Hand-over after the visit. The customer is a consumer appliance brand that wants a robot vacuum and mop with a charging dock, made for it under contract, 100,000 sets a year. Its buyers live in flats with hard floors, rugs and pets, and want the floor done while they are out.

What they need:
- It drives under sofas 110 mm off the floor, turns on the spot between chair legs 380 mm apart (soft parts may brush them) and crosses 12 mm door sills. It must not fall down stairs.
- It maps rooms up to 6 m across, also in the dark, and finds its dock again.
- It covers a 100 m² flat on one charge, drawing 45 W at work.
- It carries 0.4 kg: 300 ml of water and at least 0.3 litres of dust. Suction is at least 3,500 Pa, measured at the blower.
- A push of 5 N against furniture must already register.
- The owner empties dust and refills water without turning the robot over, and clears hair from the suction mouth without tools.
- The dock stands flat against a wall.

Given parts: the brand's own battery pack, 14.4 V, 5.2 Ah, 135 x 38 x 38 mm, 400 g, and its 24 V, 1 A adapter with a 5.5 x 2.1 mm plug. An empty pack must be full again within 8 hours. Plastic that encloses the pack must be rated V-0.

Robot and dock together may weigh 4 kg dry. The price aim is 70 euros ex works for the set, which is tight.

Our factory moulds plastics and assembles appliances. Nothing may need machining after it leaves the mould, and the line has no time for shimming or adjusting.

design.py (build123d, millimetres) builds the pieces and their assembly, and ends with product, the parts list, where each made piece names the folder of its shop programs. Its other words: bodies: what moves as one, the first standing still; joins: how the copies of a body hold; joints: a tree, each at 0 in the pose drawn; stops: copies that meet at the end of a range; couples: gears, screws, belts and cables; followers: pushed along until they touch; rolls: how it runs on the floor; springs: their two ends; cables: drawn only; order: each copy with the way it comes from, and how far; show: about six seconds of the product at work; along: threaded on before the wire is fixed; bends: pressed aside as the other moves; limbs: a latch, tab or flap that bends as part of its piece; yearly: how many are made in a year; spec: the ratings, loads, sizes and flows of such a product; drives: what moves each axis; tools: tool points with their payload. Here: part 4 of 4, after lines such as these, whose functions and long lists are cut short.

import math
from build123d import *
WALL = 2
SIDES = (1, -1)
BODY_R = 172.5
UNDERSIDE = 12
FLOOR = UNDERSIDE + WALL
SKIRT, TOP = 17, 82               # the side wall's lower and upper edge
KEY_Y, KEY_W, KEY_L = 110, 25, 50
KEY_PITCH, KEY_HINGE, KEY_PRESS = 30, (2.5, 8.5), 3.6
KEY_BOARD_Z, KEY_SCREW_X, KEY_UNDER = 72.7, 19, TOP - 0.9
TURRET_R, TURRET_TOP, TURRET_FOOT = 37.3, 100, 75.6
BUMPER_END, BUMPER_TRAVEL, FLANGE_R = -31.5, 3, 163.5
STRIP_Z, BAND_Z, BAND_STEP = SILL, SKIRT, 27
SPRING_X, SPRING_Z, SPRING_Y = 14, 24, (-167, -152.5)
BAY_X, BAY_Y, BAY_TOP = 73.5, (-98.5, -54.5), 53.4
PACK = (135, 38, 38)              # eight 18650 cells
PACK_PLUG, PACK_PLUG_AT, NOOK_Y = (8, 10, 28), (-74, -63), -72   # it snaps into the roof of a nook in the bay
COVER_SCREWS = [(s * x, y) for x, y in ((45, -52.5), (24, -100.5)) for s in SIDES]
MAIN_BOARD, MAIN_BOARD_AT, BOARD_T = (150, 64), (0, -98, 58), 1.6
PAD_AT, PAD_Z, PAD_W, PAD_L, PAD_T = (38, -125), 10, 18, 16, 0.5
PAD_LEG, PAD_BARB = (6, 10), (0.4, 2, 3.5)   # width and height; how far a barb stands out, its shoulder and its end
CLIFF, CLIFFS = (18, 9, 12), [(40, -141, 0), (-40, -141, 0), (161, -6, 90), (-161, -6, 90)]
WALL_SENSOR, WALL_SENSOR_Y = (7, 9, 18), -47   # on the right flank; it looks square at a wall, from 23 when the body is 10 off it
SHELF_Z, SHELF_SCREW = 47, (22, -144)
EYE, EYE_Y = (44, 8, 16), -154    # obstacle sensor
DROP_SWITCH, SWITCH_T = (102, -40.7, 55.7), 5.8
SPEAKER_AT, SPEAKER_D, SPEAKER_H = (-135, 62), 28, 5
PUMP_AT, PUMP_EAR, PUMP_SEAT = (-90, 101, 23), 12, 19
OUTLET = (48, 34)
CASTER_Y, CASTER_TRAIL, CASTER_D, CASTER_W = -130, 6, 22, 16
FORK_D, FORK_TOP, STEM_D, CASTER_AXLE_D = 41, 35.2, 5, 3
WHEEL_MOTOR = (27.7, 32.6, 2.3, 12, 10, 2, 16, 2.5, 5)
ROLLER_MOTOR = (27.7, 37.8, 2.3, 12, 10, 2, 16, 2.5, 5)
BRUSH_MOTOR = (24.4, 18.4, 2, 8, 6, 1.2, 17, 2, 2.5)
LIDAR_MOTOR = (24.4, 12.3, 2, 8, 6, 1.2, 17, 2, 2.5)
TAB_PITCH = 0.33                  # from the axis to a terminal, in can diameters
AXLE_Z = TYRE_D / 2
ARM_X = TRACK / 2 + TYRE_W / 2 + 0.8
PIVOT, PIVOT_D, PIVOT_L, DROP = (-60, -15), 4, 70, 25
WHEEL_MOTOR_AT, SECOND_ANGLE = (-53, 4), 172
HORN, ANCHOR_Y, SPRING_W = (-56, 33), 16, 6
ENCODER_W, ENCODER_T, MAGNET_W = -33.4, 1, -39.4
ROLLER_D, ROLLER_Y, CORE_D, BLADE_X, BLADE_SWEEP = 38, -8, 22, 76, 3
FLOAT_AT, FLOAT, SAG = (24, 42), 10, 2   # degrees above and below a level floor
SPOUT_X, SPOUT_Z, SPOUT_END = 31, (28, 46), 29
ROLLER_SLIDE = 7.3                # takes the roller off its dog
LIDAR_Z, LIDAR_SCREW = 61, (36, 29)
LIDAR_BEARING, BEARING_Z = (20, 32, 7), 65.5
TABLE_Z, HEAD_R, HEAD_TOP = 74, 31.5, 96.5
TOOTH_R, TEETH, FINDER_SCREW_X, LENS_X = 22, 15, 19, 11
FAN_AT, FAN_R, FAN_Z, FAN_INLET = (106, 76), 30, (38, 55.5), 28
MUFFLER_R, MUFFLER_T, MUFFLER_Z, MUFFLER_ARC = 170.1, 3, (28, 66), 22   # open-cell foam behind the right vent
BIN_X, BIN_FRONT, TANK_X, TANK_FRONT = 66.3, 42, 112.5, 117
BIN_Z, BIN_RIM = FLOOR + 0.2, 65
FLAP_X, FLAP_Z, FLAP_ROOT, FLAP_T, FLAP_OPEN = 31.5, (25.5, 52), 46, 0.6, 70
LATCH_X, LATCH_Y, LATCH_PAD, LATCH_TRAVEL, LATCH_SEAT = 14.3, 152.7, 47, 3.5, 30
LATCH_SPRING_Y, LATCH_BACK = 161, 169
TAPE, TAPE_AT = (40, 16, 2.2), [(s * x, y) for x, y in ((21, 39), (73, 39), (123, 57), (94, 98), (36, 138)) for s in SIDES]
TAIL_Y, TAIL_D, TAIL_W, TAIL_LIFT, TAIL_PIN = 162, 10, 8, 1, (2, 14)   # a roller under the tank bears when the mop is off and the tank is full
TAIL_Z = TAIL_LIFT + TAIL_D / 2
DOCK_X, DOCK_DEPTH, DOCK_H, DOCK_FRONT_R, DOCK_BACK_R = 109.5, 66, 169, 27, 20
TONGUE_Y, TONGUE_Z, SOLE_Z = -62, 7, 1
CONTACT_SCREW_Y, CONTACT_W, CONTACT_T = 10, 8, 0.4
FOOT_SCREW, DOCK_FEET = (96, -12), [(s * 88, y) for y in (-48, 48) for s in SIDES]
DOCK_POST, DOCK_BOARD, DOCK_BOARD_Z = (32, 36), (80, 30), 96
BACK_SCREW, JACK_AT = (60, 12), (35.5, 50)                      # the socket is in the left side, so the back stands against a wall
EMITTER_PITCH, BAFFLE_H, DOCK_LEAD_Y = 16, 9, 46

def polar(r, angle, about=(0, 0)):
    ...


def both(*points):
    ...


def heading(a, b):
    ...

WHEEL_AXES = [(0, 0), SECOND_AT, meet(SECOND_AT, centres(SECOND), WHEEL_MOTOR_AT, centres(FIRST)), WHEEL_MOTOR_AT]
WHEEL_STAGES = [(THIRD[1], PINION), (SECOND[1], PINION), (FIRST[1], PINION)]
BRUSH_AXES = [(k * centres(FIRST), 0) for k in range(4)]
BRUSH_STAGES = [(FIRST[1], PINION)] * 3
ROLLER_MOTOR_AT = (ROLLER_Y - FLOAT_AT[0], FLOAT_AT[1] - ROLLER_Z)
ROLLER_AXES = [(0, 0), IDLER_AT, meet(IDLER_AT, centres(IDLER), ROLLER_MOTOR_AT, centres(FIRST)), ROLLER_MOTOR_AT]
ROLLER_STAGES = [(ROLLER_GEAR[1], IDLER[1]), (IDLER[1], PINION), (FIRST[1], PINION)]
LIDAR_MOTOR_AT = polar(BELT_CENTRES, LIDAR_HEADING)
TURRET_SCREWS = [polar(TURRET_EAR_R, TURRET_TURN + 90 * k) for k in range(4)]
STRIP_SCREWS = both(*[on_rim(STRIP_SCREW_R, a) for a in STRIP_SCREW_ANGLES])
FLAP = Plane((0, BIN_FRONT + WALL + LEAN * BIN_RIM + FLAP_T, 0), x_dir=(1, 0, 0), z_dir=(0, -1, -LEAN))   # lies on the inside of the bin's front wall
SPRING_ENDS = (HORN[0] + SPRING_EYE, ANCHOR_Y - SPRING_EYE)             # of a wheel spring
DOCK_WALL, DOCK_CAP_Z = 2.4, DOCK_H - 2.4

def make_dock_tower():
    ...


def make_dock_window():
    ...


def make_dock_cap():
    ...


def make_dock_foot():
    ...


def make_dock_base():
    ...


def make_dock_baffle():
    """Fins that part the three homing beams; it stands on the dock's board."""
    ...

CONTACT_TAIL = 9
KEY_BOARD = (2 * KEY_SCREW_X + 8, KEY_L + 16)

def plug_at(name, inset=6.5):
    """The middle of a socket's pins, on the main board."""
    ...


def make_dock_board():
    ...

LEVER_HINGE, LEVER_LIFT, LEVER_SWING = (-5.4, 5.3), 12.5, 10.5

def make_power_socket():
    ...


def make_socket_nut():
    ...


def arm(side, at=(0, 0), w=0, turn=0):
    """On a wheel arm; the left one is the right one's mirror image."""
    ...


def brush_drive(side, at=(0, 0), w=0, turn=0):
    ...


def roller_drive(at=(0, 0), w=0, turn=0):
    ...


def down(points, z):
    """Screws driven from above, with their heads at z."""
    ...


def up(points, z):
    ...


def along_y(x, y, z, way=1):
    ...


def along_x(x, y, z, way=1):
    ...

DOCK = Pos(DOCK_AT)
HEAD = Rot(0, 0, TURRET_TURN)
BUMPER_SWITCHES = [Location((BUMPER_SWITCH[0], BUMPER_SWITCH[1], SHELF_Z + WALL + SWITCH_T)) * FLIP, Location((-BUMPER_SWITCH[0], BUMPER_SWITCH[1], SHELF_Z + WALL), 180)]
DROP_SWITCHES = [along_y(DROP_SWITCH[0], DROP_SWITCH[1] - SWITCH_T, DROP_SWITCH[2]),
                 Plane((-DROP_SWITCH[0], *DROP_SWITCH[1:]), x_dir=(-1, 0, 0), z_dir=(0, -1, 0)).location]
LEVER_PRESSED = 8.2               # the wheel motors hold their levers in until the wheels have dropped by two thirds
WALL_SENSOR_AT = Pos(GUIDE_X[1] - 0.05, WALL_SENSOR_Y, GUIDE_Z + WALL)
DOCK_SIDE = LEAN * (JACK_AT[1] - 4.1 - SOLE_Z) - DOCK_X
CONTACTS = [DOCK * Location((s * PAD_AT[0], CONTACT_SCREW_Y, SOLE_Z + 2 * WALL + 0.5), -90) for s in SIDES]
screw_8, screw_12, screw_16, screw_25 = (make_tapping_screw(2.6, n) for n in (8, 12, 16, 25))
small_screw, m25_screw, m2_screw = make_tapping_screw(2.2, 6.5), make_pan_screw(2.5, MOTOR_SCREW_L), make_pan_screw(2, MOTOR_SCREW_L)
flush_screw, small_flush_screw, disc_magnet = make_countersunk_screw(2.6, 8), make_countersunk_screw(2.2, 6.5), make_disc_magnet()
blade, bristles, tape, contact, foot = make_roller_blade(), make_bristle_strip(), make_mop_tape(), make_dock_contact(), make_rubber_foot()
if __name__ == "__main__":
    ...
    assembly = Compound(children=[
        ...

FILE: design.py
        *[place * flush_screw for place in up(COVER_SCREWS, UNDERSIDE - WALL)],  # Cover screw
        *[place * small_screw for place in down(TURRET_SCREWS, TURRET_FOOT + WALL)],  # Turret screw
        *[place * small_screw for place in up(both((KEY_SCREW_X, KEY_Y)), KEY_BOARD_Z)],  # Key board screw
        *[place * small_flush_screw for place in up(STRIP_SCREWS, STRIP_Z)],  # Strip screw

        DOCK * make_dock_base(),  # Dock base-1
        DOCK * make_dock_foot(),  # Dock foot-1
        DOCK * make_dock_tower(),  # Dock tower-1
        DOCK * make_dock_window(),  # Dock window-1
        DOCK * make_dock_cap(),  # Dock cap-1
        DOCK * Pos(0, DOCK_POST[1], DOCK_BOARD_Z) * make_dock_board(),  # Dock board-1
        DOCK * Pos(0, DOCK_POST[1], DOCK_BOARD_Z + BOARD_T) * make_dock_baffle(),  # Dock baffle-1
        *[place * contact for place in CONTACTS],  # Dock contact
        DOCK * along_x(DOCK_SIDE, *JACK_AT, -1) * make_power_socket(),  # Power socket-1
        DOCK * along_x(DOCK_SIDE + DOCK_WALL + 0.08, *JACK_AT) * make_socket_nut(),  # Socket nut-1
        *[DOCK * Pos(x, y, SOLE_Z) * foot for x, y in DOCK_FEET],  # Dock rubber foot
        *[DOCK * place * screw_8 for place in up(both(FOOT_SCREW, (PAD_AT[0], CONTACT_SCREW_Y)), SOLE_Z + WALL + 0.6)],  # Dock base screw
        *[DOCK * along_y(x, DOCK_DEPTH - 0.15, z) * flush_screw for x, z in both(BACK_SCREW)],  # Dock back screw
        *[DOCK * place * screw_16 for place in down(both(DOCK_POST), DOCK_BOARD_Z + BOARD_T + BAFFLE_H)],  # Dock board screw
    ])


# ======== The product

def made(material, finish, **more):
    return {"material": material, "finish": finish, **more}


def bought(name, material, finish, grams, **more):
    return {"bought": name, "material": material, "finish": finish, "grams": grams, **more}


def motor_parts(name, rating, motor, grams):
    taps = [{"male": False, "d": motor[7], "pitch": {2: 0.4, 2.5: 0.45}[motor[7]], "from": [x, y, 0], "to": [x, y, -3]} for x, y in both((motor[6] / 2, 0))]
    return {name: bought(rating, "steel", "zinc steel", grams, threads=taps), f"{name} shaft": bought(rating, "steel", "steel", round(0.00617 * motor[2] ** 2 * (motor[1] + motor[3]), 2))}


def countersunk(d, length):
    return bought(f"countersunk thread-forming screw for plastics {d} x {length}, cross recess", "steel", "zinc steel", round(0.006 * d * d * length, 2),
                  threads=[{"male": True, "d": d, "pitch": -round(0.44 * d, 1), "from": [0, 0, round(-0.4 * d, 2)], "to": [0, 0, -length]}])


def copies(name, *numbers):
    return [f"{name}-{n}" for n in numbers]


def ones(*names):
    return [f"{name}-1" for name in names]


def at(place, point=(0, 0, 0)):
    return [round(v, 3) for v in (place * Pos(point)).position]


def hinge(name, on, place, axis, moves=None, **more):
    return {"name": name, "type": "hinge", "on": on, "moves": moves or name, "at": list(place), "axis": list(axis), **more}


def put(names, way=None, travel=30, **more):
    return {"put": [names] if isinstance(names, str) else list(names), **({"from": list(way), "travel": travel} if way else {}), **more}


def group(name, *steps):
    return {"group": name, "steps": list(steps)}


def train(output, bodies, gears, stages):
    """The couples of a gear train, from its output back to its motor."""
    joints = [output, *bodies]
    return [{"follows": joints[k + 1], "drive": joints[k], "ratio": -driven / driver, "between": [gears[k + 1], gears[k]]} for k, (driven, driver) in enumerate(stages)]


def on_bodies(points):
    return [p if isinstance(p[0], str) else ("chassis", p) for p in points]


def lead(d, *points, finish="red plastic"):
    return {"d": d, "finish": finish, "through": [[body, [round(v, 2) for v in point]] for body, point in on_bodies(points)]}


def twin_lead(d, *points, ends=()):
    """Two cores side by side, which part to reach their terminals."""
    named, ends = on_bodies(points), on_bodies(ends)
    ways, cores = [heading(a, b) for (_, a), (_, b) in zip(named[:1] + named[:-1], named[1:] + named[-1:])], []
    for s, finish in POLES.items():
        core = [(body, (*polar(0.55 * d, way + s * 90, point), point[2])) for (body, point), way in zip(named, ways)]
        if ends:
            core.append(ends.pop(min(range(len(ends)), key=lambda k: math.dist(ends[k][1], core[-1][1]))))
        cores.append(lead(d, *core, finish=finish))
    return cores


def motor_tabs(place, motor, body="chassis"):
    return [(body, at(place, (s * TAB_PITCH * motor[0], 0, 0.5 - motor[1] - motor[8]))) for s in SIDES]


def switch_tabs(place):
    return [at(place, (x, -4.6, SWITCH_T / 2)) for x in (-5.08, 0)]


def in_dock(*points):
    return [("dock", at(DOCK, point)) for point in points]


def plug(name, aside=0):
    """A lead's way from its socket's pins out over the board's edge."""
    return [at(Pos(MAIN_BOARD_AT), (x + aside, y, BOARD_T + 2.4)) for x, y in (plug_at(name), plug_at(name, -2))]


WHITE, BLACK, GREY = "#f6f6f6 plastic", "#0a0a0a plastic", "#2e3033 plastic"
POLES = {1: "black plastic", -1: "red plastic"}
ABOVE, BELOW, FRONT, REAR, RIGHT, LEFT = (0, 0, 1), (0, 0, -1), (0, -1, 0), (0, 1, 0), (1, 0, 0), (-1, 0, 0)

MADE = {
    "Chassis": made("PC-ABS V0", GREY), "Upper shell": made("ABS", WHITE), "Top panel": made("ABS", WHITE), "Turret cap": made("PC", WHITE),
    "Key panel": made("PC", "#c8914b paint"), "Battery cover": made("PC-ABS V0", GREY), "Battery pad": made("foam", "black foam"), "Sensor bracket": made("ABS", BLACK),
    "Charging pad": made("brass C260", "nickel", flexible=True),
    "Bumper": made("PC-ABS", WHITE), "Smoked band": made("PC", "#45484c plastic"), "Sensor window": made("PC", BLACK), "Bumper strip": made("ABS", WHITE),
    "Bumper spring": made("spring steel", "steel"), "Wheel spring": made("spring steel", "steel"), "Latch spring": made("stainless steel 304", "stainless steel"),
    "Caster fork": made("PA6", BLACK), "Caster roller": made("acetal (POM)", WHITE),
    **{f"Caster {name}": made("cold-heading steel C10C", "nickel") for name in ("stem", "axle")},
    **{f"{side} {name}": made("ABS", "#3c4a52 plastic") for side in ("Right", "Left") for name in ("wheel hood", "arm case", "arm cover")},
    "Motor pinion": made("acetal (POM)", WHITE), "First gear": made("PA6", "#e8e0c8 plastic"), "Second gear": made("acetal (POM)", WHITE),
    "Wheel gear": made("PA6", "#e8e0c8 plastic"), "Wheel axle": made("cold-heading steel C10C", "nickel"), "Wheel hub": made("PA6", GREY), "Tyre": made("TPE", "black rubber"),
    "Brush case": made("ABS", GREY), "Brush cover": made("acetal (POM)", BLACK), "Brush pinion": made("PA6", "#e8e0c8 plastic"), "Brush gear": made("acetal (POM)", WHITE),
    "Brush output gear": made("PA6", "#e8e0c8 plastic"), "Side brush": made("TPU", BLACK), "Felt washer": made("felt", "grey felt"),
    "Roller housing": made("ABS", "#8a8d90 plastic"), "Roller gear case": made("PBT-GF30", BLACK), "Roller gear cover": made("acetal (POM)", BLACK),
    "Idler gear": made("acetal (POM)", WHITE), "Roller gear": made("PA6", "#e8e0c8 plastic"), "Roller core": made("ABS", "#d8481e plastic"),
    "Roller blade": made("rubber NR", "#d8481e rubber"), "Roller end cap": made("ABS", GREY), "Roller guard": made("ABS", GREY),
    "Guard lip": made("rubber EPDM", "black rubber"), "Suction boot": made("rubber EPDM", "black rubber"),
    "Lidar base": made("ABS", BLACK), "Lidar turntable": made("PC", BLACK), "Lidar hood": made("ABS", BLACK), "Lidar pulley": made("acetal (POM)", WHITE),
    "Fan duct": made("ABS", GREY), "Exhaust foam": made("foam", "black foam"), **{f"{name} gasket": made("foam", "black foam") for name in ("Inlet", "Lid", "Filter", "Duct", "Fan")},
    "Bin": made("ABS", "#55585c plastic"), "Bin lid": made("ABS", "#55585c plastic"), "Tank lid": made("ABS", "#55585c plastic"), "Fill plug": made("silicone", "#2a78c8 rubber"),
    "Inlet flap": made("rubber EPDM", "black rubber"), "Tail fork": made("ABS", "#55585c plastic"), "Tail roller": made("acetal (POM)", BLACK),
    "Bin latch": made("acetal (POM)", "#b9bcc0 plastic"), "Mop plate": made("ABS", GREY), "Mop cloth": made("fabric", "grey fabric"),
    **{f"{name} board": made("FR4", "green") for name in ("Main", "Key", "Encoder", "Dock")},
    **{f"Dock {name}": made("ABS", WHITE) for name in ("base", "foot", "tower", "cap")},
    "Dock window": made("PC", BLACK), "Dock baffle": made("ABS", BLACK), "Dock contact": made("phosphor bronze", "nickel", flexible=True),
}
# Thread-forming screws lock themselves in their bosses; the motor screws come with a patch of thread lock
SCREWS = {"TAPPING 2.6x8": ("Hood", "Brush drive", "Bracket", "Shell", "Lidar", "Dock base"),
          "TAPPING 2.6x12": ("Fan",), "TAPPING 2.6x16": ("Dock board",), "TAPPING 2.6x25": ("Roller drive",),
          "TAPPING 2.2x6.5": ("Gear case", "Brush", "Range finder", "Turret", "Key board", "Board", "Pump"), "ISO7045 M2.5x4": ("Motor",), "ISO7045 M2x4": ("Small motor",)}
SWITCH, BLOWER = "microswitch with hinged lever, 12.8 x 6.5 x 5.8, 3 A", "brushless blower motor with impeller and driver, 14.4 V 30 W, 30000 rpm, 4000 Pa"
BOUGHT = {
    **{f"{name} screw": {"bought": size} for size, names in SCREWS.items() for name in names},
    "Cover screw": countersunk(2.6, 8), "Dock back screw": countersunk(2.6, 8), "Strip screw": countersunk(2.2, 6.5),
    "Gear pin": {"bought": "ISO2338 2.5x18"}, "Pivot pin": {"bought": "ISO2338 4x70"}, "Brush gear pin": {"bought": "ISO2338 2x14"}, "Brush output pin": {"bought": "ISO2338 2x8"},
    "Tail pin": bought("grooved pin 2 x 14, half-length taper grooves, ISO 8745", "mild steel", "zinc steel", 0.34),
    "Mop magnet": {"bought": "MAGNET 6x2"}, "Bin magnet": {"bought": "MAGNET 6x2"},
    **{f"{name} bearing {part} ring": {"bought": size} for name, size in (("Roller", "BEARING 688"), ("Lidar", "BEARING 6804")) for part in ("inner", "outer")},
    "Power socket": {"bought": "JACK 5.5x2.1"}, "Socket nut": {"bought": "ISO4035 M8x1"}, "Dock rubber foot": {"bought": "FOOT 8x1"},
    "Caster clip": bought("round wire snap ring 0.5, 5.7 outside, for a push-in caster stem", "spring steel", "steel", 0.03, flexible=True),
    "Axle bush": bought("flanged sintered bush 5 x 9 x 5, flange 13 x 2", "sintered bronze SINT-A50, oil-soaked", "bronze, brass-coloured", 2.36),
    **motor_parts("Wheel motor", "brushed DC motor RS-365 with knurled shaft and plain rear shaft, 14.4 V 3 W, 6000 rpm, 0.006 N m, stall 1.6 A", WHEEL_MOTOR, 60),
    **motor_parts("Roller motor", "brushed DC motor RS-385 with knurled shaft, 14.4 V 9 W, 11000 rpm, 0.009 N m, stall 4.3 A", ROLLER_MOTOR, 75),
    **motor_parts("Brush motor", "brushed DC motor RF-310 with knurled shaft, 14.4 V 0.8 W, 9500 rpm, 0.0008 N m, stall 0.3 A", BRUSH_MOTOR, 29),
    **motor_parts("Lidar motor", "brushed DC motor RF-300 with knurled shaft, 5 V 0.3 W, 4200 rpm, 0.0006 N m, stall 0.3 A", LIDAR_MOTOR, 21),
    "Fan": bought(BLOWER, "PBT", BLACK, 75), "Fan impeller": bought(BLOWER, "PBT", "#c9ccd0 plastic", 12),
    "Switch": bought(SWITCH, "pbt", BLACK, 0.5), "Switch lever": bought(SWITCH, "stainless steel 301", "stainless steel", 0.1),
    "Battery pack": bought("lithium-ion battery pack 4S2P 18650, 14.4 V 5.2 Ah, with protection board and thermistor", "lithium-ion cells", "#1f5fd0 plastic", 400),
    "Battery plug": bought("keyed three-pole plug with its snap-in panel socket, 10 A, both UL 94 V-0", "PA6", WHITE, 3),
    "Encoder magnet": bought("ring magnet 16 x 2.3 x 3, 8 poles", "bonded ferrite", "dark grey", 2.1),
    "Cliff sensor": bought("infrared reflective sensor module, 3.3 V", "PC", BLACK, 2), "Wall sensor": bought("infrared wall-following sensor module, 10 to 60 mm, 3.3 V", "PC", BLACK, 1.5),
    "Obstacle sensor": bought("infrared obstacle sensor module with two dock receivers, 3.3 V", "PC", BLACK, 7),
    "Speaker": bought("small loudspeaker 28 mm, 8 ohm, 0.5 W", "steel", "zinc steel", 5),
    "Range finder": bought("laser triangulation range finder module with rectifier for its pick-up coil, class 1, 8 m, 5 V 1 W", "PC", BLACK, 22),
    "Lidar fixed coil": bought("inductive power coil 18 mm, 24 uH, with optical data receiver, 5 V 1.5 W", "copper", "copper", 2),
    "Lidar turning coil": bought("inductive pick-up coil 18 mm with optical data emitter", "copper", "copper", 1.5),
    "Slot sensor": bought("slotted photo interrupter, 3.3 V", "PC", BLACK, 0.3),
    "Lidar belt": bought("round rubber drive belt 2 mm, endless, 204 long", "rubber NBR", "black rubber", 0.8),
    "Pump": bought("miniature diaphragm water pump with sprung check valves, 5 V 1 W, 20 ml/min", "PP", WHITE, 16),
    "Tank valve": bought("silicone tank valve with grommet, 8 mm", "silicone", "#2a78c8 rubber", 0.4),
    "Water tee": bought("push-mount barbed tee with 0.6 mm nozzle for 2 mm tube", "PP", WHITE, 0.4),
    "Water elbow": bought("push-mount barbed elbow with 0.6 mm nozzle for 2 mm tube", "PP", WHITE, 0.3),
    "Filter": bought("pleated air filter E10 in a moulded frame, 72 x 46 x 10, washable", "ABS", WHITE, 9),
    "Mesh filter": bought("nylon mesh pre-filter in a moulded frame, 72 x 46 x 3, washable", "ABS", GREY, 3),
    "Bristle tuft": bought("tuft of nylon bristles 0.2 mm, 42 long, set 15 degrees downward", "PA6", "#3a3a3c plastic", 0.4, flexible=True),
    "Bristle strip": bought("nylon bristle strip, 148 x 8", "PA6", BLACK, 2, flexible=True),
    "Mop tape": bought("hook and loop tape 16 mm, both halves, 40 long", "fabric", "black fabric", 0.4),
}

DOCK_COPIES = [*ones("Dock base", "Dock foot", "Dock tower", "Dock window", "Dock cap", "Dock board", "Dock baffle", "Power socket", "Socket nut"),
               *copies("Dock contact", 1, 2), *copies("Dock rubber foot", 1, 2, 3, 4), *copies("Dock base screw", 1, 2, 3, 4),
               *copies("Dock back screw", 1, 2), *copies("Dock board screw", 1, 2)]
TAPES = copies("Mop tape", *range(1, len(TAPE_AT) + 1))

bodies = {
    "chassis": ["Chassis-1"],
    "bumper": ones("Bumper", "Smoked band", "Sensor window", "Bumper strip") + copies("Strip screw", *range(1, 7)),
    "caster": ones("Caster fork", "Caster stem", "Caster clip", "Caster axle"), "caster roller": ["Caster roller-1"],
    "roller module": [*ones("Roller housing", "Roller gear case", "Roller gear cover", "Roller motor", "Roller bearing inner ring", "Roller end cap", "Roller guard", "Guard lip", "Suction boot"),
                      *copies("Gear pin", 5, 6), *copies("Motor screw", 5, 6), "Gear case screw-9", *copies("Roller drive screw", 1, 2)],
    "roller": ones("Roller core", "Roller gear", "Roller bearing outer ring") + copies("Roller blade", 1, 2) + copies("Bristle strip", 1, 2),
    "roller idler": ["Idler gear-1"], "roller first gear": ["First gear-3"], "roller motor": ["Roller motor shaft-1", "Motor pinion-3"],
    "lidar": ones("Lidar turntable", "Lidar bearing outer ring", "Range finder", "Lidar hood", "Lidar turning coil") + copies("Range finder screw", 1, 2),
    "lidar motor": ones("Lidar motor shaft", "Lidar pulley"), "fan": ["Fan impeller-1"],
    "bin": [*ones("Bin", "Bin lid", "Tank lid", "Filter", "Mesh filter", "Inlet flap", "Inlet gasket", "Lid gasket", "Filter gasket", "Fill plug", "Tank valve", "Latch spring",
                  "Bin magnet", "Tail fork", "Tail pin", "Mop plate", "Mop cloth"), *TAPES, *copies("Mop magnet", *range(1, 7))],
    "latch": ["Bin latch-1"], "tail roller": ["Tail roller-1"], "dock": DOCK_COPIES,
}
RUN = 330
ROLLER_TRAIN = ["roller idler", "roller first gear", "roller motor"]
joints = [
    {"name": "bumper", "type": "slide", "on": "chassis", "moves": "bumper", "at": [0, -BODY_R, SPRING_Z], "axis": REAR, "range": [0, BUMPER_TRAVEL]},
    hinge("caster", "chassis", (0, CASTER_Y, FORK_TOP), ABOVE), hinge("caster roller", "caster", (0, CASTER_Y + CASTER_TRAIL, CASTER_D / 2), RIGHT),
    hinge("roller float", "chassis", (0, *FLOAT_AT), LEFT, "roller module", range=[-SAG, FLOAT], lifted=True, holds_by="load"),   # the roller rides on the floor
    *[hinge(name, "roller module", at(roller_drive(axis)), RIGHT) for name, axis in zip(["roller", *ROLLER_TRAIN], ROLLER_AXES)],
    hinge("lidar", "chassis", (0, 0, BEARING_Z), ABOVE), hinge("lidar motor", "chassis", (*LIDAR_MOTOR_AT, LIDAR_Z), ABOVE), hinge("fan", "chassis", (*FAN_AT, FAN_Z[1]), ABOVE),
    {"name": "bin", "type": "slide", "on": "chassis", "moves": "bin", "at": [0, TANK_FRONT, BIN_Z], "axis": REAR, "range": [0, 135], "comes_out": True, "after": {"latch": LATCH_TRAVEL}},
    {"name": "latch", "type": "slide", "on": "bin", "moves": "latch", "at": [0, LATCH_SPRING_Y, LATCH_PAD], "axis": BELOW, "range": [0, LATCH_TRAVEL]},
    hinge("tail roller", "bin", (0, TAIL_Y, TAIL_Z), RIGHT),
    {"name": "dock", "type": "slide", "on": "chassis", "moves": "dock", "at": at(DOCK), "axis": REAR, "range": [0, RUN], "loose": True},
]
stops = [{"joint": "bumper", "at": end, "between": ones("Bumper strip", "Chassis")} for end in (0, BUMPER_TRAVEL)] + [
    {"joint": "roller float", "at": -SAG, "between": ones("Roller housing", "Chassis")}, {"joint": "roller float", "at": FLOAT, "between": ones("Roller housing", "Upper shell")},
    {"joint": "latch", "at": 0, "between": ones("Bin latch", "Tank lid")}, {"joint": "latch", "at": LATCH_TRAVEL, "between": ones("Bin latch", "Bin")},
    {"joint": "bin", "at": 0, "between": ones("Bin", "Chassis")}]
couples = train("roller", ROLLER_TRAIN, ["Roller gear-1", "Idler gear-1", "First gear-3", "Motor pinion-3"], ROLLER_STAGES) + [
    {"follows": "lidar motor", "drive": "lidar", "between": ones("Lidar pulley", "Lidar turntable"), "belt": "Lidar belt-1"}]
drives = [
    {"joint": "roller", "by": ones("Roller motor", "Roller motor shaft"), "rated": 0.06, "peak": 0.2, "speed": 6500},
    {"joint": "lidar", "by": ones("Lidar motor", "Lidar motor shaft"), "rated": 0.0026, "peak": 0.012, "speed": 1800},
    {"joint": "fan", "by": ones("Fan", "Fan impeller"), "rated": 0.007, "peak": 0.014, "speed": 180000},
]
springs = [{"copy": "Latch spring-1", "from": ["bin", [0, LATCH_SPRING_Y, LATCH_SEAT]], "to": ["latch", [0, LATCH_SPRING_Y, LATCH_PAD]]}]
# Pins, bushes, switches and the obstacle sensor are pressed in lightly, and a cover, flange or rib keeps each from working out
joins = [[f"{a}-1", f"{b}-1", how] for a, b, how in (
    ("Top panel", "Upper shell", "snap"), ("Wall sensor", "Chassis", "glue"), ("Speaker", "Chassis", "glue"), ("Obstacle sensor", "Sensor bracket", "press"),
    ("Smoked band", "Bumper", "weld"), ("Sensor window", "Bumper", "weld"), ("Caster stem", "Caster fork", "press"), ("Caster axle", "Caster fork", "press"),
    ("Battery plug", "Chassis", "snap"), ("Battery pad", "Chassis", "glue"), ("Fan duct", "Chassis", "glue"), ("Guard lip", "Roller guard", "glue"),
    ("Roller bearing outer ring", "Roller core", "glue"), ("Roller bearing inner ring", "Roller end cap", "glue"), ("Roller guard", "Roller housing", "snap"),
    ("Suction boot", "Roller housing", "press"), ("Lidar bearing inner ring", "Lidar base", "glue"), ("Lidar bearing outer ring", "Lidar turntable", "glue"),
    ("Lidar hood", "Lidar turntable", "glue"), ("Lidar fixed coil", "Lidar base", "glue"), ("Lidar turning coil", "Lidar turntable", "glue"), ("Slot sensor", "Lidar base", "glue"),
    ("Lidar pulley", "Lidar motor shaft", "press"), ("Duct gasket", "Fan duct", "glue"), ("Fan gasket", "Fan duct", "glue"), ("Exhaust foam", "Upper shell", "glue"),
    ("Water tee", "Chassis", "snap"), ("Water elbow", "Chassis", "snap"), ("Tank lid", "Bin", "weld"), ("Fill plug", "Tank lid", "press"), ("Bin magnet", "Tank lid", "glue"),
    ("Inlet gasket", "Bin", "glue"), ("Lid gasket", "Bin lid", "glue"), ("Lid gasket", "Bin", "press"), ("Filter gasket", "Filter", "glue"),
    ("Bin lid", "Bin", "snap"), ("Inlet flap", "Bin", "glue"), ("Tail fork", "Bin", "weld"), ("Tail pin", "Tail fork", "press"),
    ("Tank valve", "Bin", "press"), ("Dock window", "Dock tower", "glue"), ("Dock cap", "Dock tower", "glue"))]
joins += [[f"Cliff sensor-{k}", "Chassis-1", "glue"] for k in range(1, 5)] + [[f"Dock rubber foot-{k}", "Dock base-1", "glue"] for k in range(1, 5)]
joins += [[f"Gear pin-{k}", "Roller gear case-1", "press"] for k in (5, 6)] + [["Motor pinion-3", "Roller motor shaft-1", "press"]]
joins += [[tape, name, how] for tape in TAPES for name, how in (("Mop plate-1", "glue"), ("Mop cloth-1", "sew"))]
for k in (1, 2, 3):
    joins += [[f"Mop magnet-{k}", "Bin-1", "glue"], [f"Mop magnet-{k + 3}", "Mop plate-1", "glue"], [*copies("Mop magnet", k, k + 3), "magnet"]]
followers, modules, brushes = [], [], []

# Supply rails
#   24 V, 1 A: plug-in adapter -> dock socket -> dock board (fuse 1.1 A, emitters, switch) -> contacts -> pads -> the main board's charger.
#     The dock's switch closes only on the robot's load, and opens over 1.2 A. The robot docks nose first, so its left pad (plus) meets the dock's right contact
#   16.8 V, 1 A: charger chip with its own shunt and voltage limit -> fuse -> battery pack. It needs no controller, and trickles a flat pack
#   14.4 V, 3.1 A at work: battery pack with its protection -> plug -> slow fuse 6.3 A -> main switch (the start key closes it, the controller holds it)
#     -> two wheel bridges (limited to 1 A each), roller switch (4.3 A stalled), two brush switches (0.3 A each, stalled), blower (2 A).
#     Shunts under roller and brushes tell the controller of a jam; the roller's is read through an amplifier, 0.4 V per A
#     The controller holds the blower to 3600 Pa, which takes 25.6 W, and the roller to 6 W
#   5 V, 2 A: step-down converter, fed by the main switch or the dock -> bridge of the lidar's coil, lidar motor, pump, speaker
#   3.3 V, 0.7 A: regulator -> controller, mapping computer with its radio, gyro, encoders, sensors
# Each wheel lead carries the motor and its Hall sensor. Cliff, wall, obstacle and slot sensors, the four switches and the keys go to the controller's inputs,
# each by its own lead; the keys' lead also carries the bin's Hall switch. On a cliff, a dropped wheel, a jam or a missing bin the controller stops the motors;
# a long press on the start key, or a low pack, makes it open the main switch, which cuts every drive. There are no brakes.
cables = [
    *twin_lead(2, *plug("battery"), (-22, -55, 62), (-32, -48, 59), (-52, -50, 58), (-66, -57, 60), (-73, -61.5, 60), (*PACK_PLUG_AT, BAY_TOP + 1.5)),
    *[lead(2, (PACK_PLUG_AT[0], PACK_PLUG_AT[1] + 1.2 * s, BAY_TOP - WALL - PACK_PLUG[2]), (-73, -64 + 1.2 * s, 19 - s), (-69.3, -70, 18.5 - 1.2 * s), (-69.3, -85, 19.5 - 1.2 * s),
           (-69.3, -91 - 1.2 * s, 31), (-69.3, -86, 42 + 1.2 * s), (-69.3, -80, 43 + 1.2 * s), (-PACK[0] / 2, -78, 43 + 1.2 * s), finish=POLES[s]) for s in SIDES],       # slack to lift the pack out
    *twin_lead(1.5, *plug("roller"), (-40, -52, 61), (-45, -38, 60), (-45, -10, 56), (-36, 8, 52), (-34, 20, 52), ends=motor_tabs(roller_drive(ROLLER_MOTOR_AT), ROLLER_MOTOR, "roller module")),
    *twin_lead(1, *plug("pump"), (-52, -50, 63), (-64, -20, 65), (-66, 14, 66), (-73, 42, 62), (-80, 54, 42), (-84, 60, 26), (PUMP_AT[0] + 1, PUMP_AT[1] - 33, PUMP_AT[2])),
    *twin_lead(1, *plug("speaker"), (-68, -40, 64), (-70, 10, 67), (-80, 44, 63), (-102, 58, 40), (-113, 62, 20), (SPEAKER_AT[0] + 12, SPEAKER_AT[1], FLOOR + 1.5)),
    *twin_lead(1.2, *plug("keys"), (-8, -57, 65), (-16, -58, 71), (-24, -72, 74), (-36, -72, 74), (-44, -42, 72), (-48, -10, 73), (-48, 24, 73), (-38, 48, 73), (-10, 62, 74),
               (0, 73, KEY_BOARD_Z + 3.1), (0, KEY_Y - KEY_BOARD[1] / 2 + 4, KEY_BOARD_Z + 3.1)),
    *twin_lead(0.9, *plug("lidar", 4), (16, -56, 59), (12, -52, 53), (12, -50, 38), (17, -46, 34), (LIDAR_MOTOR_AT[0], -43, 40), ends=motor_tabs(Pos(*LIDAR_MOTOR_AT, LIDAR_Z), LIDAR_MOTOR)),
    *twin_lead(1, *plug("lidar"), (9, -56, 60), (5, -51, 54), (4, -50, 38), (2, -45, 34), (0, -41, 40), (0, -39, 54), (0, -24, 59), (0, -7, 59.8), (0, -1, 63), (0, 4, BEARING_Z + 4.5)),
    *twin_lead(0.8, *plug("lidar", -4), (3, -56, 59), (-3, -51, 53), (-6, -50, 38), (-10, -45, 34), (-13, -41, 40), (-16, -39, 54), (-TOOTH_R, -20, 59.4), (-TOOTH_R, -5, 59),
               (-TOOTH_R, -0.6, 60.2), (-TOOTH_R, 0, LIDAR_Z + WALL)),
    *twin_lead(0.8, *[("lidar", at(HEAD, point)) for point in ((0, 3, TABLE_Z - 0.5), (0, 1.8, TABLE_Z + 1), (0, 2.5, TABLE_Z + 4), (0, 8, TABLE_Z + WALL + 5))]),
    *twin_lead(1.5, *plug("fan"), (61, -46, 63), (70, -26, 62), (76, 6, 61), (78, 32, 61), (88, 52, 62), (FAN_AT[0] - 8, FAN_AT[1] - 12, FAN_Z[1] + 9)),
    *twin_lead(1.2, *plug("eye"), (0, -140, 60), (0, EYE_Y + EYE[1] / 2, SHELF_Z + 11)),
    *twin_lead(1, *plug("wall"), (72, -135, 61), (88, -124, 58), (108, -104, 52), (127, -87, 48), (142, -78, 47), (150.5, -71, 46), (155, -58, 45), (156, -50, 42),
               at(WALL_SENSOR_AT, (WALL_SENSOR[0] / 2, 0, WALL_SENSOR[2]))),
    *[lead(1.6, *in_dock((DOCK_SIDE + 13, JACK_AT[0] + 2 * s, JACK_AT[1]), (-75, 44 + s, 53), (-30, 46 + s, 66), (2 * s - 3, 46 + s, 82), (2 * s, DOCK_LEAD_Y, DOCK_BOARD_Z)), finish=POLES[s]) for s in SIDES],
    lead(4, (PUMP_AT[0], PUMP_AT[1] - 15, PUMP_AT[2] + 9.5), (PUMP_AT[0], 68, 32.5), (-88, 50, 25), (-76, 36.5, 19), (-OUTLET[0] - 9, OUTLET[1], FLOOR + 4), finish="clear"),
    lead(4, (9 - OUTLET[0], OUTLET[1], FLOOR + 4), (OUTLET[0] - 9, OUTLET[1], FLOOR + 4), finish="clear"),
]

for n, (s, side) in enumerate(zip(SIDES, ("right", "left")), 1):
    Side, pair, out, inward = side.title(), (2 * n - 1, 2 * n), (s, 0, 0), (-s, 0, 0)
    one = lambda *names: [f"{name}-{n}" for name in names]
    hood, case, cover = ones(f"{Side} wheel hood", f"{Side} arm case", f"{Side} arm cover")
    case_screws, tufts = copies("Gear case screw", *range(4 * n - 3, 4 * n + 1)), copies("Bristle tuft", *pair)
    brush_pins = copies("Brush gear pin", *pair)
    wheel_train = [f"{side} second gear", f"{side} first gear", f"{side} wheel motor"]
    brush_train = [f"{side} brush second gear", f"{side} brush first gear", f"{side} brush motor"]
    bodies |= {f"{side} arm": [case, cover, *one("Wheel motor", "Encoder board"), *copies("Gear pin", *pair), *copies("Axle bush", *pair), *copies("Motor screw", *pair), *case_screws],
               f"{side} wheel": one("Wheel gear", "Wheel axle", "Wheel hub", "Tyre"),
               **dict(zip(wheel_train, (one("Second gear"), one("First gear"), one("Wheel motor shaft", "Motor pinion", "Encoder magnet")))),
               f"{side} brush": one("Brush output gear", "Side brush", "Brush screw") + tufts,
               **dict(zip(brush_train, (copies("Brush gear", pair[1]), copies("Brush gear", pair[0]), one("Brush motor shaft", "Brush pinion")))),
               f"{side} bumper switch": one("Switch lever"), f"{side} drop switch": copies("Switch lever", n + 2)}
    joints += [hinge(f"{side} suspension", "chassis", at(arm(s, PIVOT)), LEFT, f"{side} arm", range=[0, DROP], lifted=True, holds_by="load"),
               *[hinge(name, f"{side} arm", at(arm(s, axis)), RIGHT) for name, axis in zip([f"{side} wheel", *wheel_train], WHEEL_AXES)],
               *[hinge(name, "chassis", at(brush_drive(s, axis)), (0, 0, -s)) for name, axis in zip([f"{side} brush", *brush_train], BRUSH_AXES)],
               hinge(f"{side} bumper switch", "chassis", at(BUMPER_SWITCHES[n - 1], LEVER_HINGE), (0, 0, s), range=[0, LEVER_SWING]),
               hinge(f"{side} drop switch", "chassis", at(DROP_SWITCHES[n - 1], LEVER_HINGE), (0, -s, 0), range=[-LEVER_PRESSED, LEVER_SWING - LEVER_PRESSED])]
    stops += [{"joint": f"{side} suspension", "at": end, "between": [case, hood]} for end in (0, DROP)]
    followers += [{"joint": f"{side} bumper switch", "between": [f"Switch lever-{n}", "Smoked band-1"], "toward": -1},
                  {"joint": f"{side} drop switch", "between": [f"Switch lever-{n + 2}", f"Wheel motor-{n}"], "toward": -1}]
    couples += train(f"{side} wheel", wheel_train, one("Wheel gear", "Second gear", "First gear", "Motor pinion"), WHEEL_STAGES)
    couples += train(f"{side} brush", brush_train, [*one("Brush output gear"), *copies("Brush gear", *pair[::-1]), *one("Brush pinion")], BRUSH_STAGES)
    drives += [{"joint": f"{side} wheel", "by": one("Wheel motor", "Wheel motor shaft"), "rated": 0.25, "peak": 0.6, "speed": 510},
               {"joint": f"{side} brush", "by": one("Brush motor", "Brush motor shaft"), "rated": 0.035, "peak": 0.1, "speed": 840}]
    x, z = s * (ARM_X + SPRING_W), AXLE_Z + HORN[1]
    springs += [{"copy": f"Wheel spring-{n}", "from": [f"{side} arm", [x, SPRING_ENDS[0], z]], "to": ["chassis", [x, SPRING_ENDS[1], z]]},
                {"copy": f"Bumper spring-{n}", "from": ["bumper", [s * SPRING_X, SPRING_Y[0], SPRING_Z]], "to": ["chassis", [s * SPRING_X, SPRING_Y[1], SPRING_Z]]}]
    joins += [[*one(a, b), "press"] for a, b in (("Motor pinion", "Wheel motor shaft"), ("Wheel gear", "Wheel axle"), ("Wheel hub", "Wheel axle"), ("Brush pinion", "Brush motor shaft"))]
    joins += [[*one(a, b), "glue"] for a, b in (("Encoder magnet", "Wheel motor shaft"), ("Brush output pin", "Brush case"))]
    joins += [[*one("Tyre", "Wheel hub"), "overmould"], [*one("Encoder board", "Wheel motor"), "solder"], [f"Pivot pin-{n}", hood, "press"],
              [f"Axle bush-{pair[0]}", case, "press"], [f"Axle bush-{pair[1]}", cover, "press"], *[[f"Gear pin-{k}", case, "press"] for k in pair],
              *[[pin, holder, "press"] for pin in brush_pins for holder in one("Brush case", "Brush cover")],
              *[[f"Side brush-{n}", tuft, "overmould"] for tuft in tufts],
              [f"Charging pad-{n}", "Chassis-1", "clamp"], [f"Switch-{n}", "Sensor bracket-1", "press"], [f"Switch-{n + 2}", hood, "press"],
              [f"Roller blade-{n}", "Roller core-1", "glue"], [f"Bristle strip-{n}", "Roller core-1", "glue"]]
    modules += [
        group(f"{side} wheel", put(one("Wheel hub")), put(one("Tyre"), in_place="poured")),
        group(f"{side} cover", put(cover), put(f"Axle bush-{pair[1]}", inward)),
        group(f"{side} arm", put(case), put(f"Axle bush-{pair[0]}", out), put(one("Wheel motor", "Wheel motor shaft"), inward), put(copies("Motor screw", *pair), out),
              put(one("Motor pinion"), out), put(copies("Gear pin", *pair), out), put(one("Wheel axle"), out, 45), put(one("Wheel gear"), out), put(one("First gear"), out),
              put(one("Second gear"), out), put(f"@{side} cover", out), put(case_screws, out), put(f"@{side} wheel", inward, 50), put(one("Encoder board"), inward), put(one("Encoder magnet"), inward)),
        group(f"{side} wheel module", put(hood), put([f"Switch-{n + 2}", f"Switch lever-{n + 2}"], path=[[0, -3.3, 0], [0, 0, 30]]),
              put(f"@{side} arm", BELOW, 80), put(one("Pivot pin"), out, 75), put(one("Wheel spring"), ABOVE)),
        put(f"@{side} wheel module", ABOVE, 80),
        group(f"{side} brush drive", put(one("Brush case")), put(one("Brush motor", "Brush motor shaft"), ABOVE), put(copies("Small motor screw", *pair), BELOW), put(one("Brush pinion"), BELOW),
              put(brush_pins + one("Brush output pin"), BELOW), *[put(f"Brush gear-{k}", BELOW) for k in pair], put(one("Brush output gear"), BELOW), put(one("Brush cover"), BELOW)),
        put(f"@{side} brush drive", ABOVE, 80)]
    brushes += [group(f"{side} brush", put(tufts), put(one("Side brush"), in_place="poured")), put(one("Felt washer"), BELOW), put(f"@{side} brush", BELOW), put(one("Brush screw"), BELOW)]
    x = lambda *points: [(s * px, py, pz) for px, py, pz in points]
    encoder_socket = (f"{side} arm", at(arm(s, (WHEEL_MOTOR_AT[0], WHEEL_MOTOR_AT[1] + 15), ENCODER_W - 2.5)))
    cables += [
        *twin_lead(1.4, *plug(f"{side} wheel"), *x((88, -81, 63), (95, -72, 65), (95, -58, 66), (92, -44, 65), (89.5, -42, 58)), encoder_socket),
        *twin_lead(0.9, *plug(f"{side} drop"), *x((88, -93, 61), (98, -78, 62), (98, -60, 63), (98, -47, 63.5)), ends=switch_tabs(DROP_SWITCHES[n - 1])),
        *twin_lead(1, *plug(f"{side} cliff"), *x((94, -99, 58), (120, -86, 55), (140, -78, 53), (150.5, -71, 52), (154, -58, 51), (155.5, -35, 46), (160, -14, 33), (*CLIFFS[2][:2], FLOOR + CLIFF[2]))),
        *twin_lead(0.9, *plug(f"{side} brush"), *x((82, -116, 59), (78, -118, 54.5)), ends=motor_tabs(brush_drive(s, BRUSH_AXES[3]), BRUSH_MOTOR)),
        *twin_lead(1, *plug(f"{side} front cliff"), *x((52, -137, 56), (50, -136, 42), (42, -138, 32), (*CLIFFS[0][:2], FLOOR + CLIFF[2]))),
        *twin_lead(0.9, *plug(f"{side} bumper"), *x((40, -136, 60), (38, -138, 56), (37, -141, 52.5)), ends=switch_tabs(BUMPER_SWITCHES[n - 1])),
        lead(1.5, *plug(f"{side} pad"), *x((30.5, -137, 55), (31, -133, 40), (29.5, -127, 28), (PAD_AT[0] - PAD_W / 2, PAD_AT[1], PAD_Z + PAD_LEG[1])), finish=POLES[s]),
        lead(1.5, *in_dock(*x((-EMITTER_PITCH, DOCK_LEAD_Y, DOCK_BOARD_Z), (-13, 53 + 2 * s, 76), (14, 53 + 2 * s, 44), (38, 48, 20), (43, 34, 9),
                              (PAD_AT[0], CONTACT_SCREW_Y + CONTACT_TAIL - 1, 6.6))), finish=POLES[-s])]

order = [
    put("Chassis-1"), put(copies("Charging pad", 1, 2) + ones("Battery plug", "Battery pad"), BELOW, 55),
    put(copies("Cliff sensor", 1, 2, 3, 4) + ones("Speaker", "Water tee", "Water elbow", "Pump"), ABOVE, 60), put(copies("Pump screw", 1, 2), ABOVE, 60),
    group("duct", put("Fan duct-1"), put("Duct gasket-1", LEFT), put("Fan gasket-1", ABOVE)), put("@duct", ABOVE, 60),
    put(ones("Fan", "Fan impeller"), ABOVE, 60), put(copies("Fan screw", 1, 2, 3), ABOVE, 60),
    *modules, put(copies("Hood screw", *range(1, 9)) + copies("Brush drive screw", 1, 2, 3, 4), ABOVE, 70),
    put("Wall sensor-1", ABOVE),
    group("roller drive", put("Roller gear case-1"), put(ones("Roller motor", "Roller motor shaft"), RIGHT), put(copies("Motor screw", 5, 6), LEFT), put("Motor pinion-3", LEFT),
          put(copies("Gear pin", 5, 6), LEFT), put("First gear-3", LEFT), put("Roller gear-1", LEFT, 35), put("Idler gear-1", LEFT), put("Roller gear cover-1", LEFT), put("Gear case screw-9", LEFT)),
    group("roller module", put("Roller housing-1"), put("@roller drive", LEFT, 55), put(copies("Roller drive screw", 1, 2), LEFT), put("Suction boot-1", REAR)),
    put("@roller module", ABOVE, 80),
    group("sensors", put("Sensor bracket-1"), put("Obstacle sensor-1", ABOVE), *[put([f"Switch-{k}", f"Switch lever-{k}"], ABOVE) for k in (1, 2)]), put("@sensors", ABOVE), put(copies("Bracket screw", 1, 2), ABOVE),
    put("Main board-1", ABOVE), put(copies("Board screw", 1, 2, 3, 4), ABOVE),
    group("filter", put("Filter-1"), put("Filter gasket-1", RIGHT)), group("bin lid", put("Bin lid-1"), put("Lid gasket-1", BELOW)),
    group("tail", put("Tail fork-1"), put("Tail roller-1", BELOW), put("Tail pin-1", LEFT)),
    group("bin", put("Bin-1"), put(ones("Tank valve", "Inlet gasket"), FRONT), put(copies("Mop magnet", 1, 2, 3), BELOW), put("Latch spring-1", ABOVE, 40), put("Bin latch-1", ABOVE),
          put("Tank lid-1", ABOVE), put(ones("Fill plug", "Bin magnet"), ABOVE), put("@tail", BELOW), put("Inlet flap-1", path=[[0, 10, 0], [0, 0, 50]]), put("@filter", ABOVE, 55),
          put("Mesh filter-1", ABOVE, 55), put("@bin lid", ABOVE)), put("@bin", REAR, 135),
    group("lidar head", put("Lidar turntable-1"), put("Lidar turning coil-1", BELOW), put(ones("Lidar bearing outer ring", "Lidar bearing inner ring"), BELOW),
          put("Range finder-1", ABOVE), put(copies("Range finder screw", 1, 2), ABOVE), put("Lidar hood-1", ABOVE)),
    group("lidar", put("Lidar base-1"), put(ones("Lidar fixed coil", "Slot sensor"), ABOVE), put(ones("Lidar motor", "Lidar motor shaft"), BELOW), put(copies("Small motor screw", 5, 6), ABOVE),
          put("Lidar pulley-1", ABOVE), put("@lidar head", ABOVE), put("Lidar belt-1", in_place="wound")),   # the belt is stretched over the head
    # The leads of lidar and keys are led up through the deck's hatch, and plugged in through it once the shell is down
    group("shell", put("Upper shell-1"), put("Exhaust foam-1", LEFT), put("@lidar", BELOW, 90), put(copies("Lidar screw", 1, 2, 3, 4), BELOW, 70),
          put("Key panel-1", BELOW, 70), put("Key board-1", BELOW, 70), put(copies("Key board screw", 1, 2), BELOW, 70)),
    put("@shell", ABOVE, 90), put(copies("Shell screw", *range(1, 9)), BELOW, 60), put(copies("Bumper spring", 1, 2), FRONT),
    group("bumper", put("Bumper-1"), put("Sensor window-1", REAR), put("Smoked band-1", BELOW, 60)), put("@bumper", FRONT, 150),
    put("Bumper strip-1", BELOW), put(copies("Strip screw", *range(1, 7)), BELOW),
    put("Battery pack-1", BELOW, 55), put("Battery cover-1", BELOW), put(copies("Cover screw", 1, 2, 3, 4), BELOW), *brushes,
    put("Turret cap-1", ABOVE, 35), put(copies("Turret screw", 1, 2, 3, 4), ABOVE), put("Top panel-1", ABOVE, 35),
    # The owner takes caster, roller, guard and mop off by hand, from below
    group("caster", put("Caster fork-1"), put("Caster stem-1", BELOW, 45), put("Caster clip-1", ABOVE, 10), put("Caster roller-1", BELOW), put("Caster axle-1", LEFT, 40)), put("@caster", BELOW, 50),
    group("roller", put("Roller core-1"), put("Roller blade-1", ABOVE), put("Roller blade-2", BELOW), put("Bristle strip-1", FRONT), put("Bristle strip-2", REAR),
          put(ones("Roller bearing outer ring", "Roller bearing inner ring"), RIGHT), put("Roller end cap-1", RIGHT)), put("@roller", path=[[ROLLER_SLIDE, 0, 0], [0, 0, -50]]),
    group("guard", put("Roller guard-1"), put("Guard lip-1", BELOW)), put("@guard", BELOW),
    group("mop", put("Mop plate-1"), put(copies("Mop magnet", 4, 5, 6), ABOVE), put(TAPES, BELOW), put("Mop cloth-1", BELOW)), put("@mop", BELOW),
    group("dock back", put("Dock tower-1"), put("Power socket-1", LEFT), put("Socket nut-1", RIGHT, 15)),
    group("dock", put("Dock base-1"), put(copies("Dock contact", 1, 2), ABOVE), put("Dock foot-1", ABOVE, 110), put(copies("Dock base screw", 1, 2, 3, 4), BELOW), put("Dock board-1", ABOVE),
          put("Dock baffle-1", ABOVE), put(copies("Dock board screw", 1, 2), ABOVE), put("@dock back", ABOVE, 120), put(copies("Dock back screw", 1, 2), REAR),
          put("Dock window-1", ABOVE, 85), put("Dock cap-1", ABOVE), put(copies("Dock rubber foot", 1, 2, 3, 4), BELOW)), put("@dock", REAR, 60),
]


def cleaning(turns, **more):
    """Brushes, roller, fan and lidar running, at so many turns of the side brushes."""
    return {"right brush": 360 * turns, "left brush": 360 * turns, "roller": 1080 * turns, "lidar": 720 * turns, "fan": 2160 * turns, **more}


product = {
    "name": "Robot vacuum and mop with charging dock",
    "yearly": 100000,
    "pieces": {**{name: {"folder": name.lower().replace(" ", "_"), **piece} for name, piece in MADE.items()}, **BOUGHT},
    "bodies": bodies, "joins": joins, "joints": joints, "stops": stops, "couples": couples, "followers": followers, "springs": springs, "drives": drives,
    "limbs": [{"name": name, "of": "Key panel-1", "box": [[-KEY_W, min(ends), KEY_BOARD_Z], [KEY_W, max(ends), TOP + 1]], "at": [0, ends[0], TOP - 0.3], "axis": [-s, 0, 0], "range": [0, KEY_PRESS]}
              for name, s in (("home key", 1), ("start key", -1)) for ends in [(KEY_Y + s * sum(KEY_HINGE) / 2, KEY_Y + s * KEY_L)]] + [
        {"name": "inlet flap", "of": "Inlet flap-1", "box": [[-FLAP_X - 1, BIN_FRONT, FLAP_Z[0] - 1], [FLAP_X + 1, BIN_FRONT + 5, FLAP_ROOT]],
         "at": at(FLAP.location, (0, FLAP_ROOT, FLAP_T / 2)), "axis": RIGHT, "range": [0, FLAP_OPEN]}],
    "bends": [ones("Suction boot", name) for name in ("Chassis", "Inlet gasket", "Bin")],
    "rolls": {"along": FRONT, "wheels": [["right wheel", "Tyre-1"], ["left wheel", "Tyre-2"], ["caster roller", "Caster roller-1"]]},
    "tools": [{"on": "Bin-1", "at": [0, 120, 40], "payload_kg": 0.4}],      # 300 ml of water and a full bin; the mop bears it, or the tail roller
    "cables": cables, "order": order,
    "show": [{"move": {"start key": 0.7 * KEY_PRESS}, "seconds": 0.3}, {"move": {"start key": 0, "lidar": 720}, "seconds": 0.8, "steady": True},
             {"move": cleaning(3, roll=RUN, dock=RUN), "seconds": 2.5, "steady": True},
             {"move": cleaning(3.4, bumper=BUMPER_TRAVEL), "seconds": 0.4, "steady": True}, {"move": cleaning(3.8, bumper=0), "seconds": 0.4, "steady": True},
             {"move": cleaning(6, roll=0, dock=0), "seconds": 2, "steady": True}],
    "spec": {"grams": 3480, "volts": 14.4, "watts": 45, "size": [None, None, DOCK_H],
             "flows": [{"of": "air", "in": [0, ROLLER_Y + 16, SPOUT_Z[0] + 9], "out": [*[round(v, 1) for v in polar(MUFFLER_R - 10, 0.7 * MUFFLER_ARC)], sum(MUFFLER_Z) / 2],
                        "open": {"inlet flap": FLAP_OPEN}, "bore": 12}]},
}
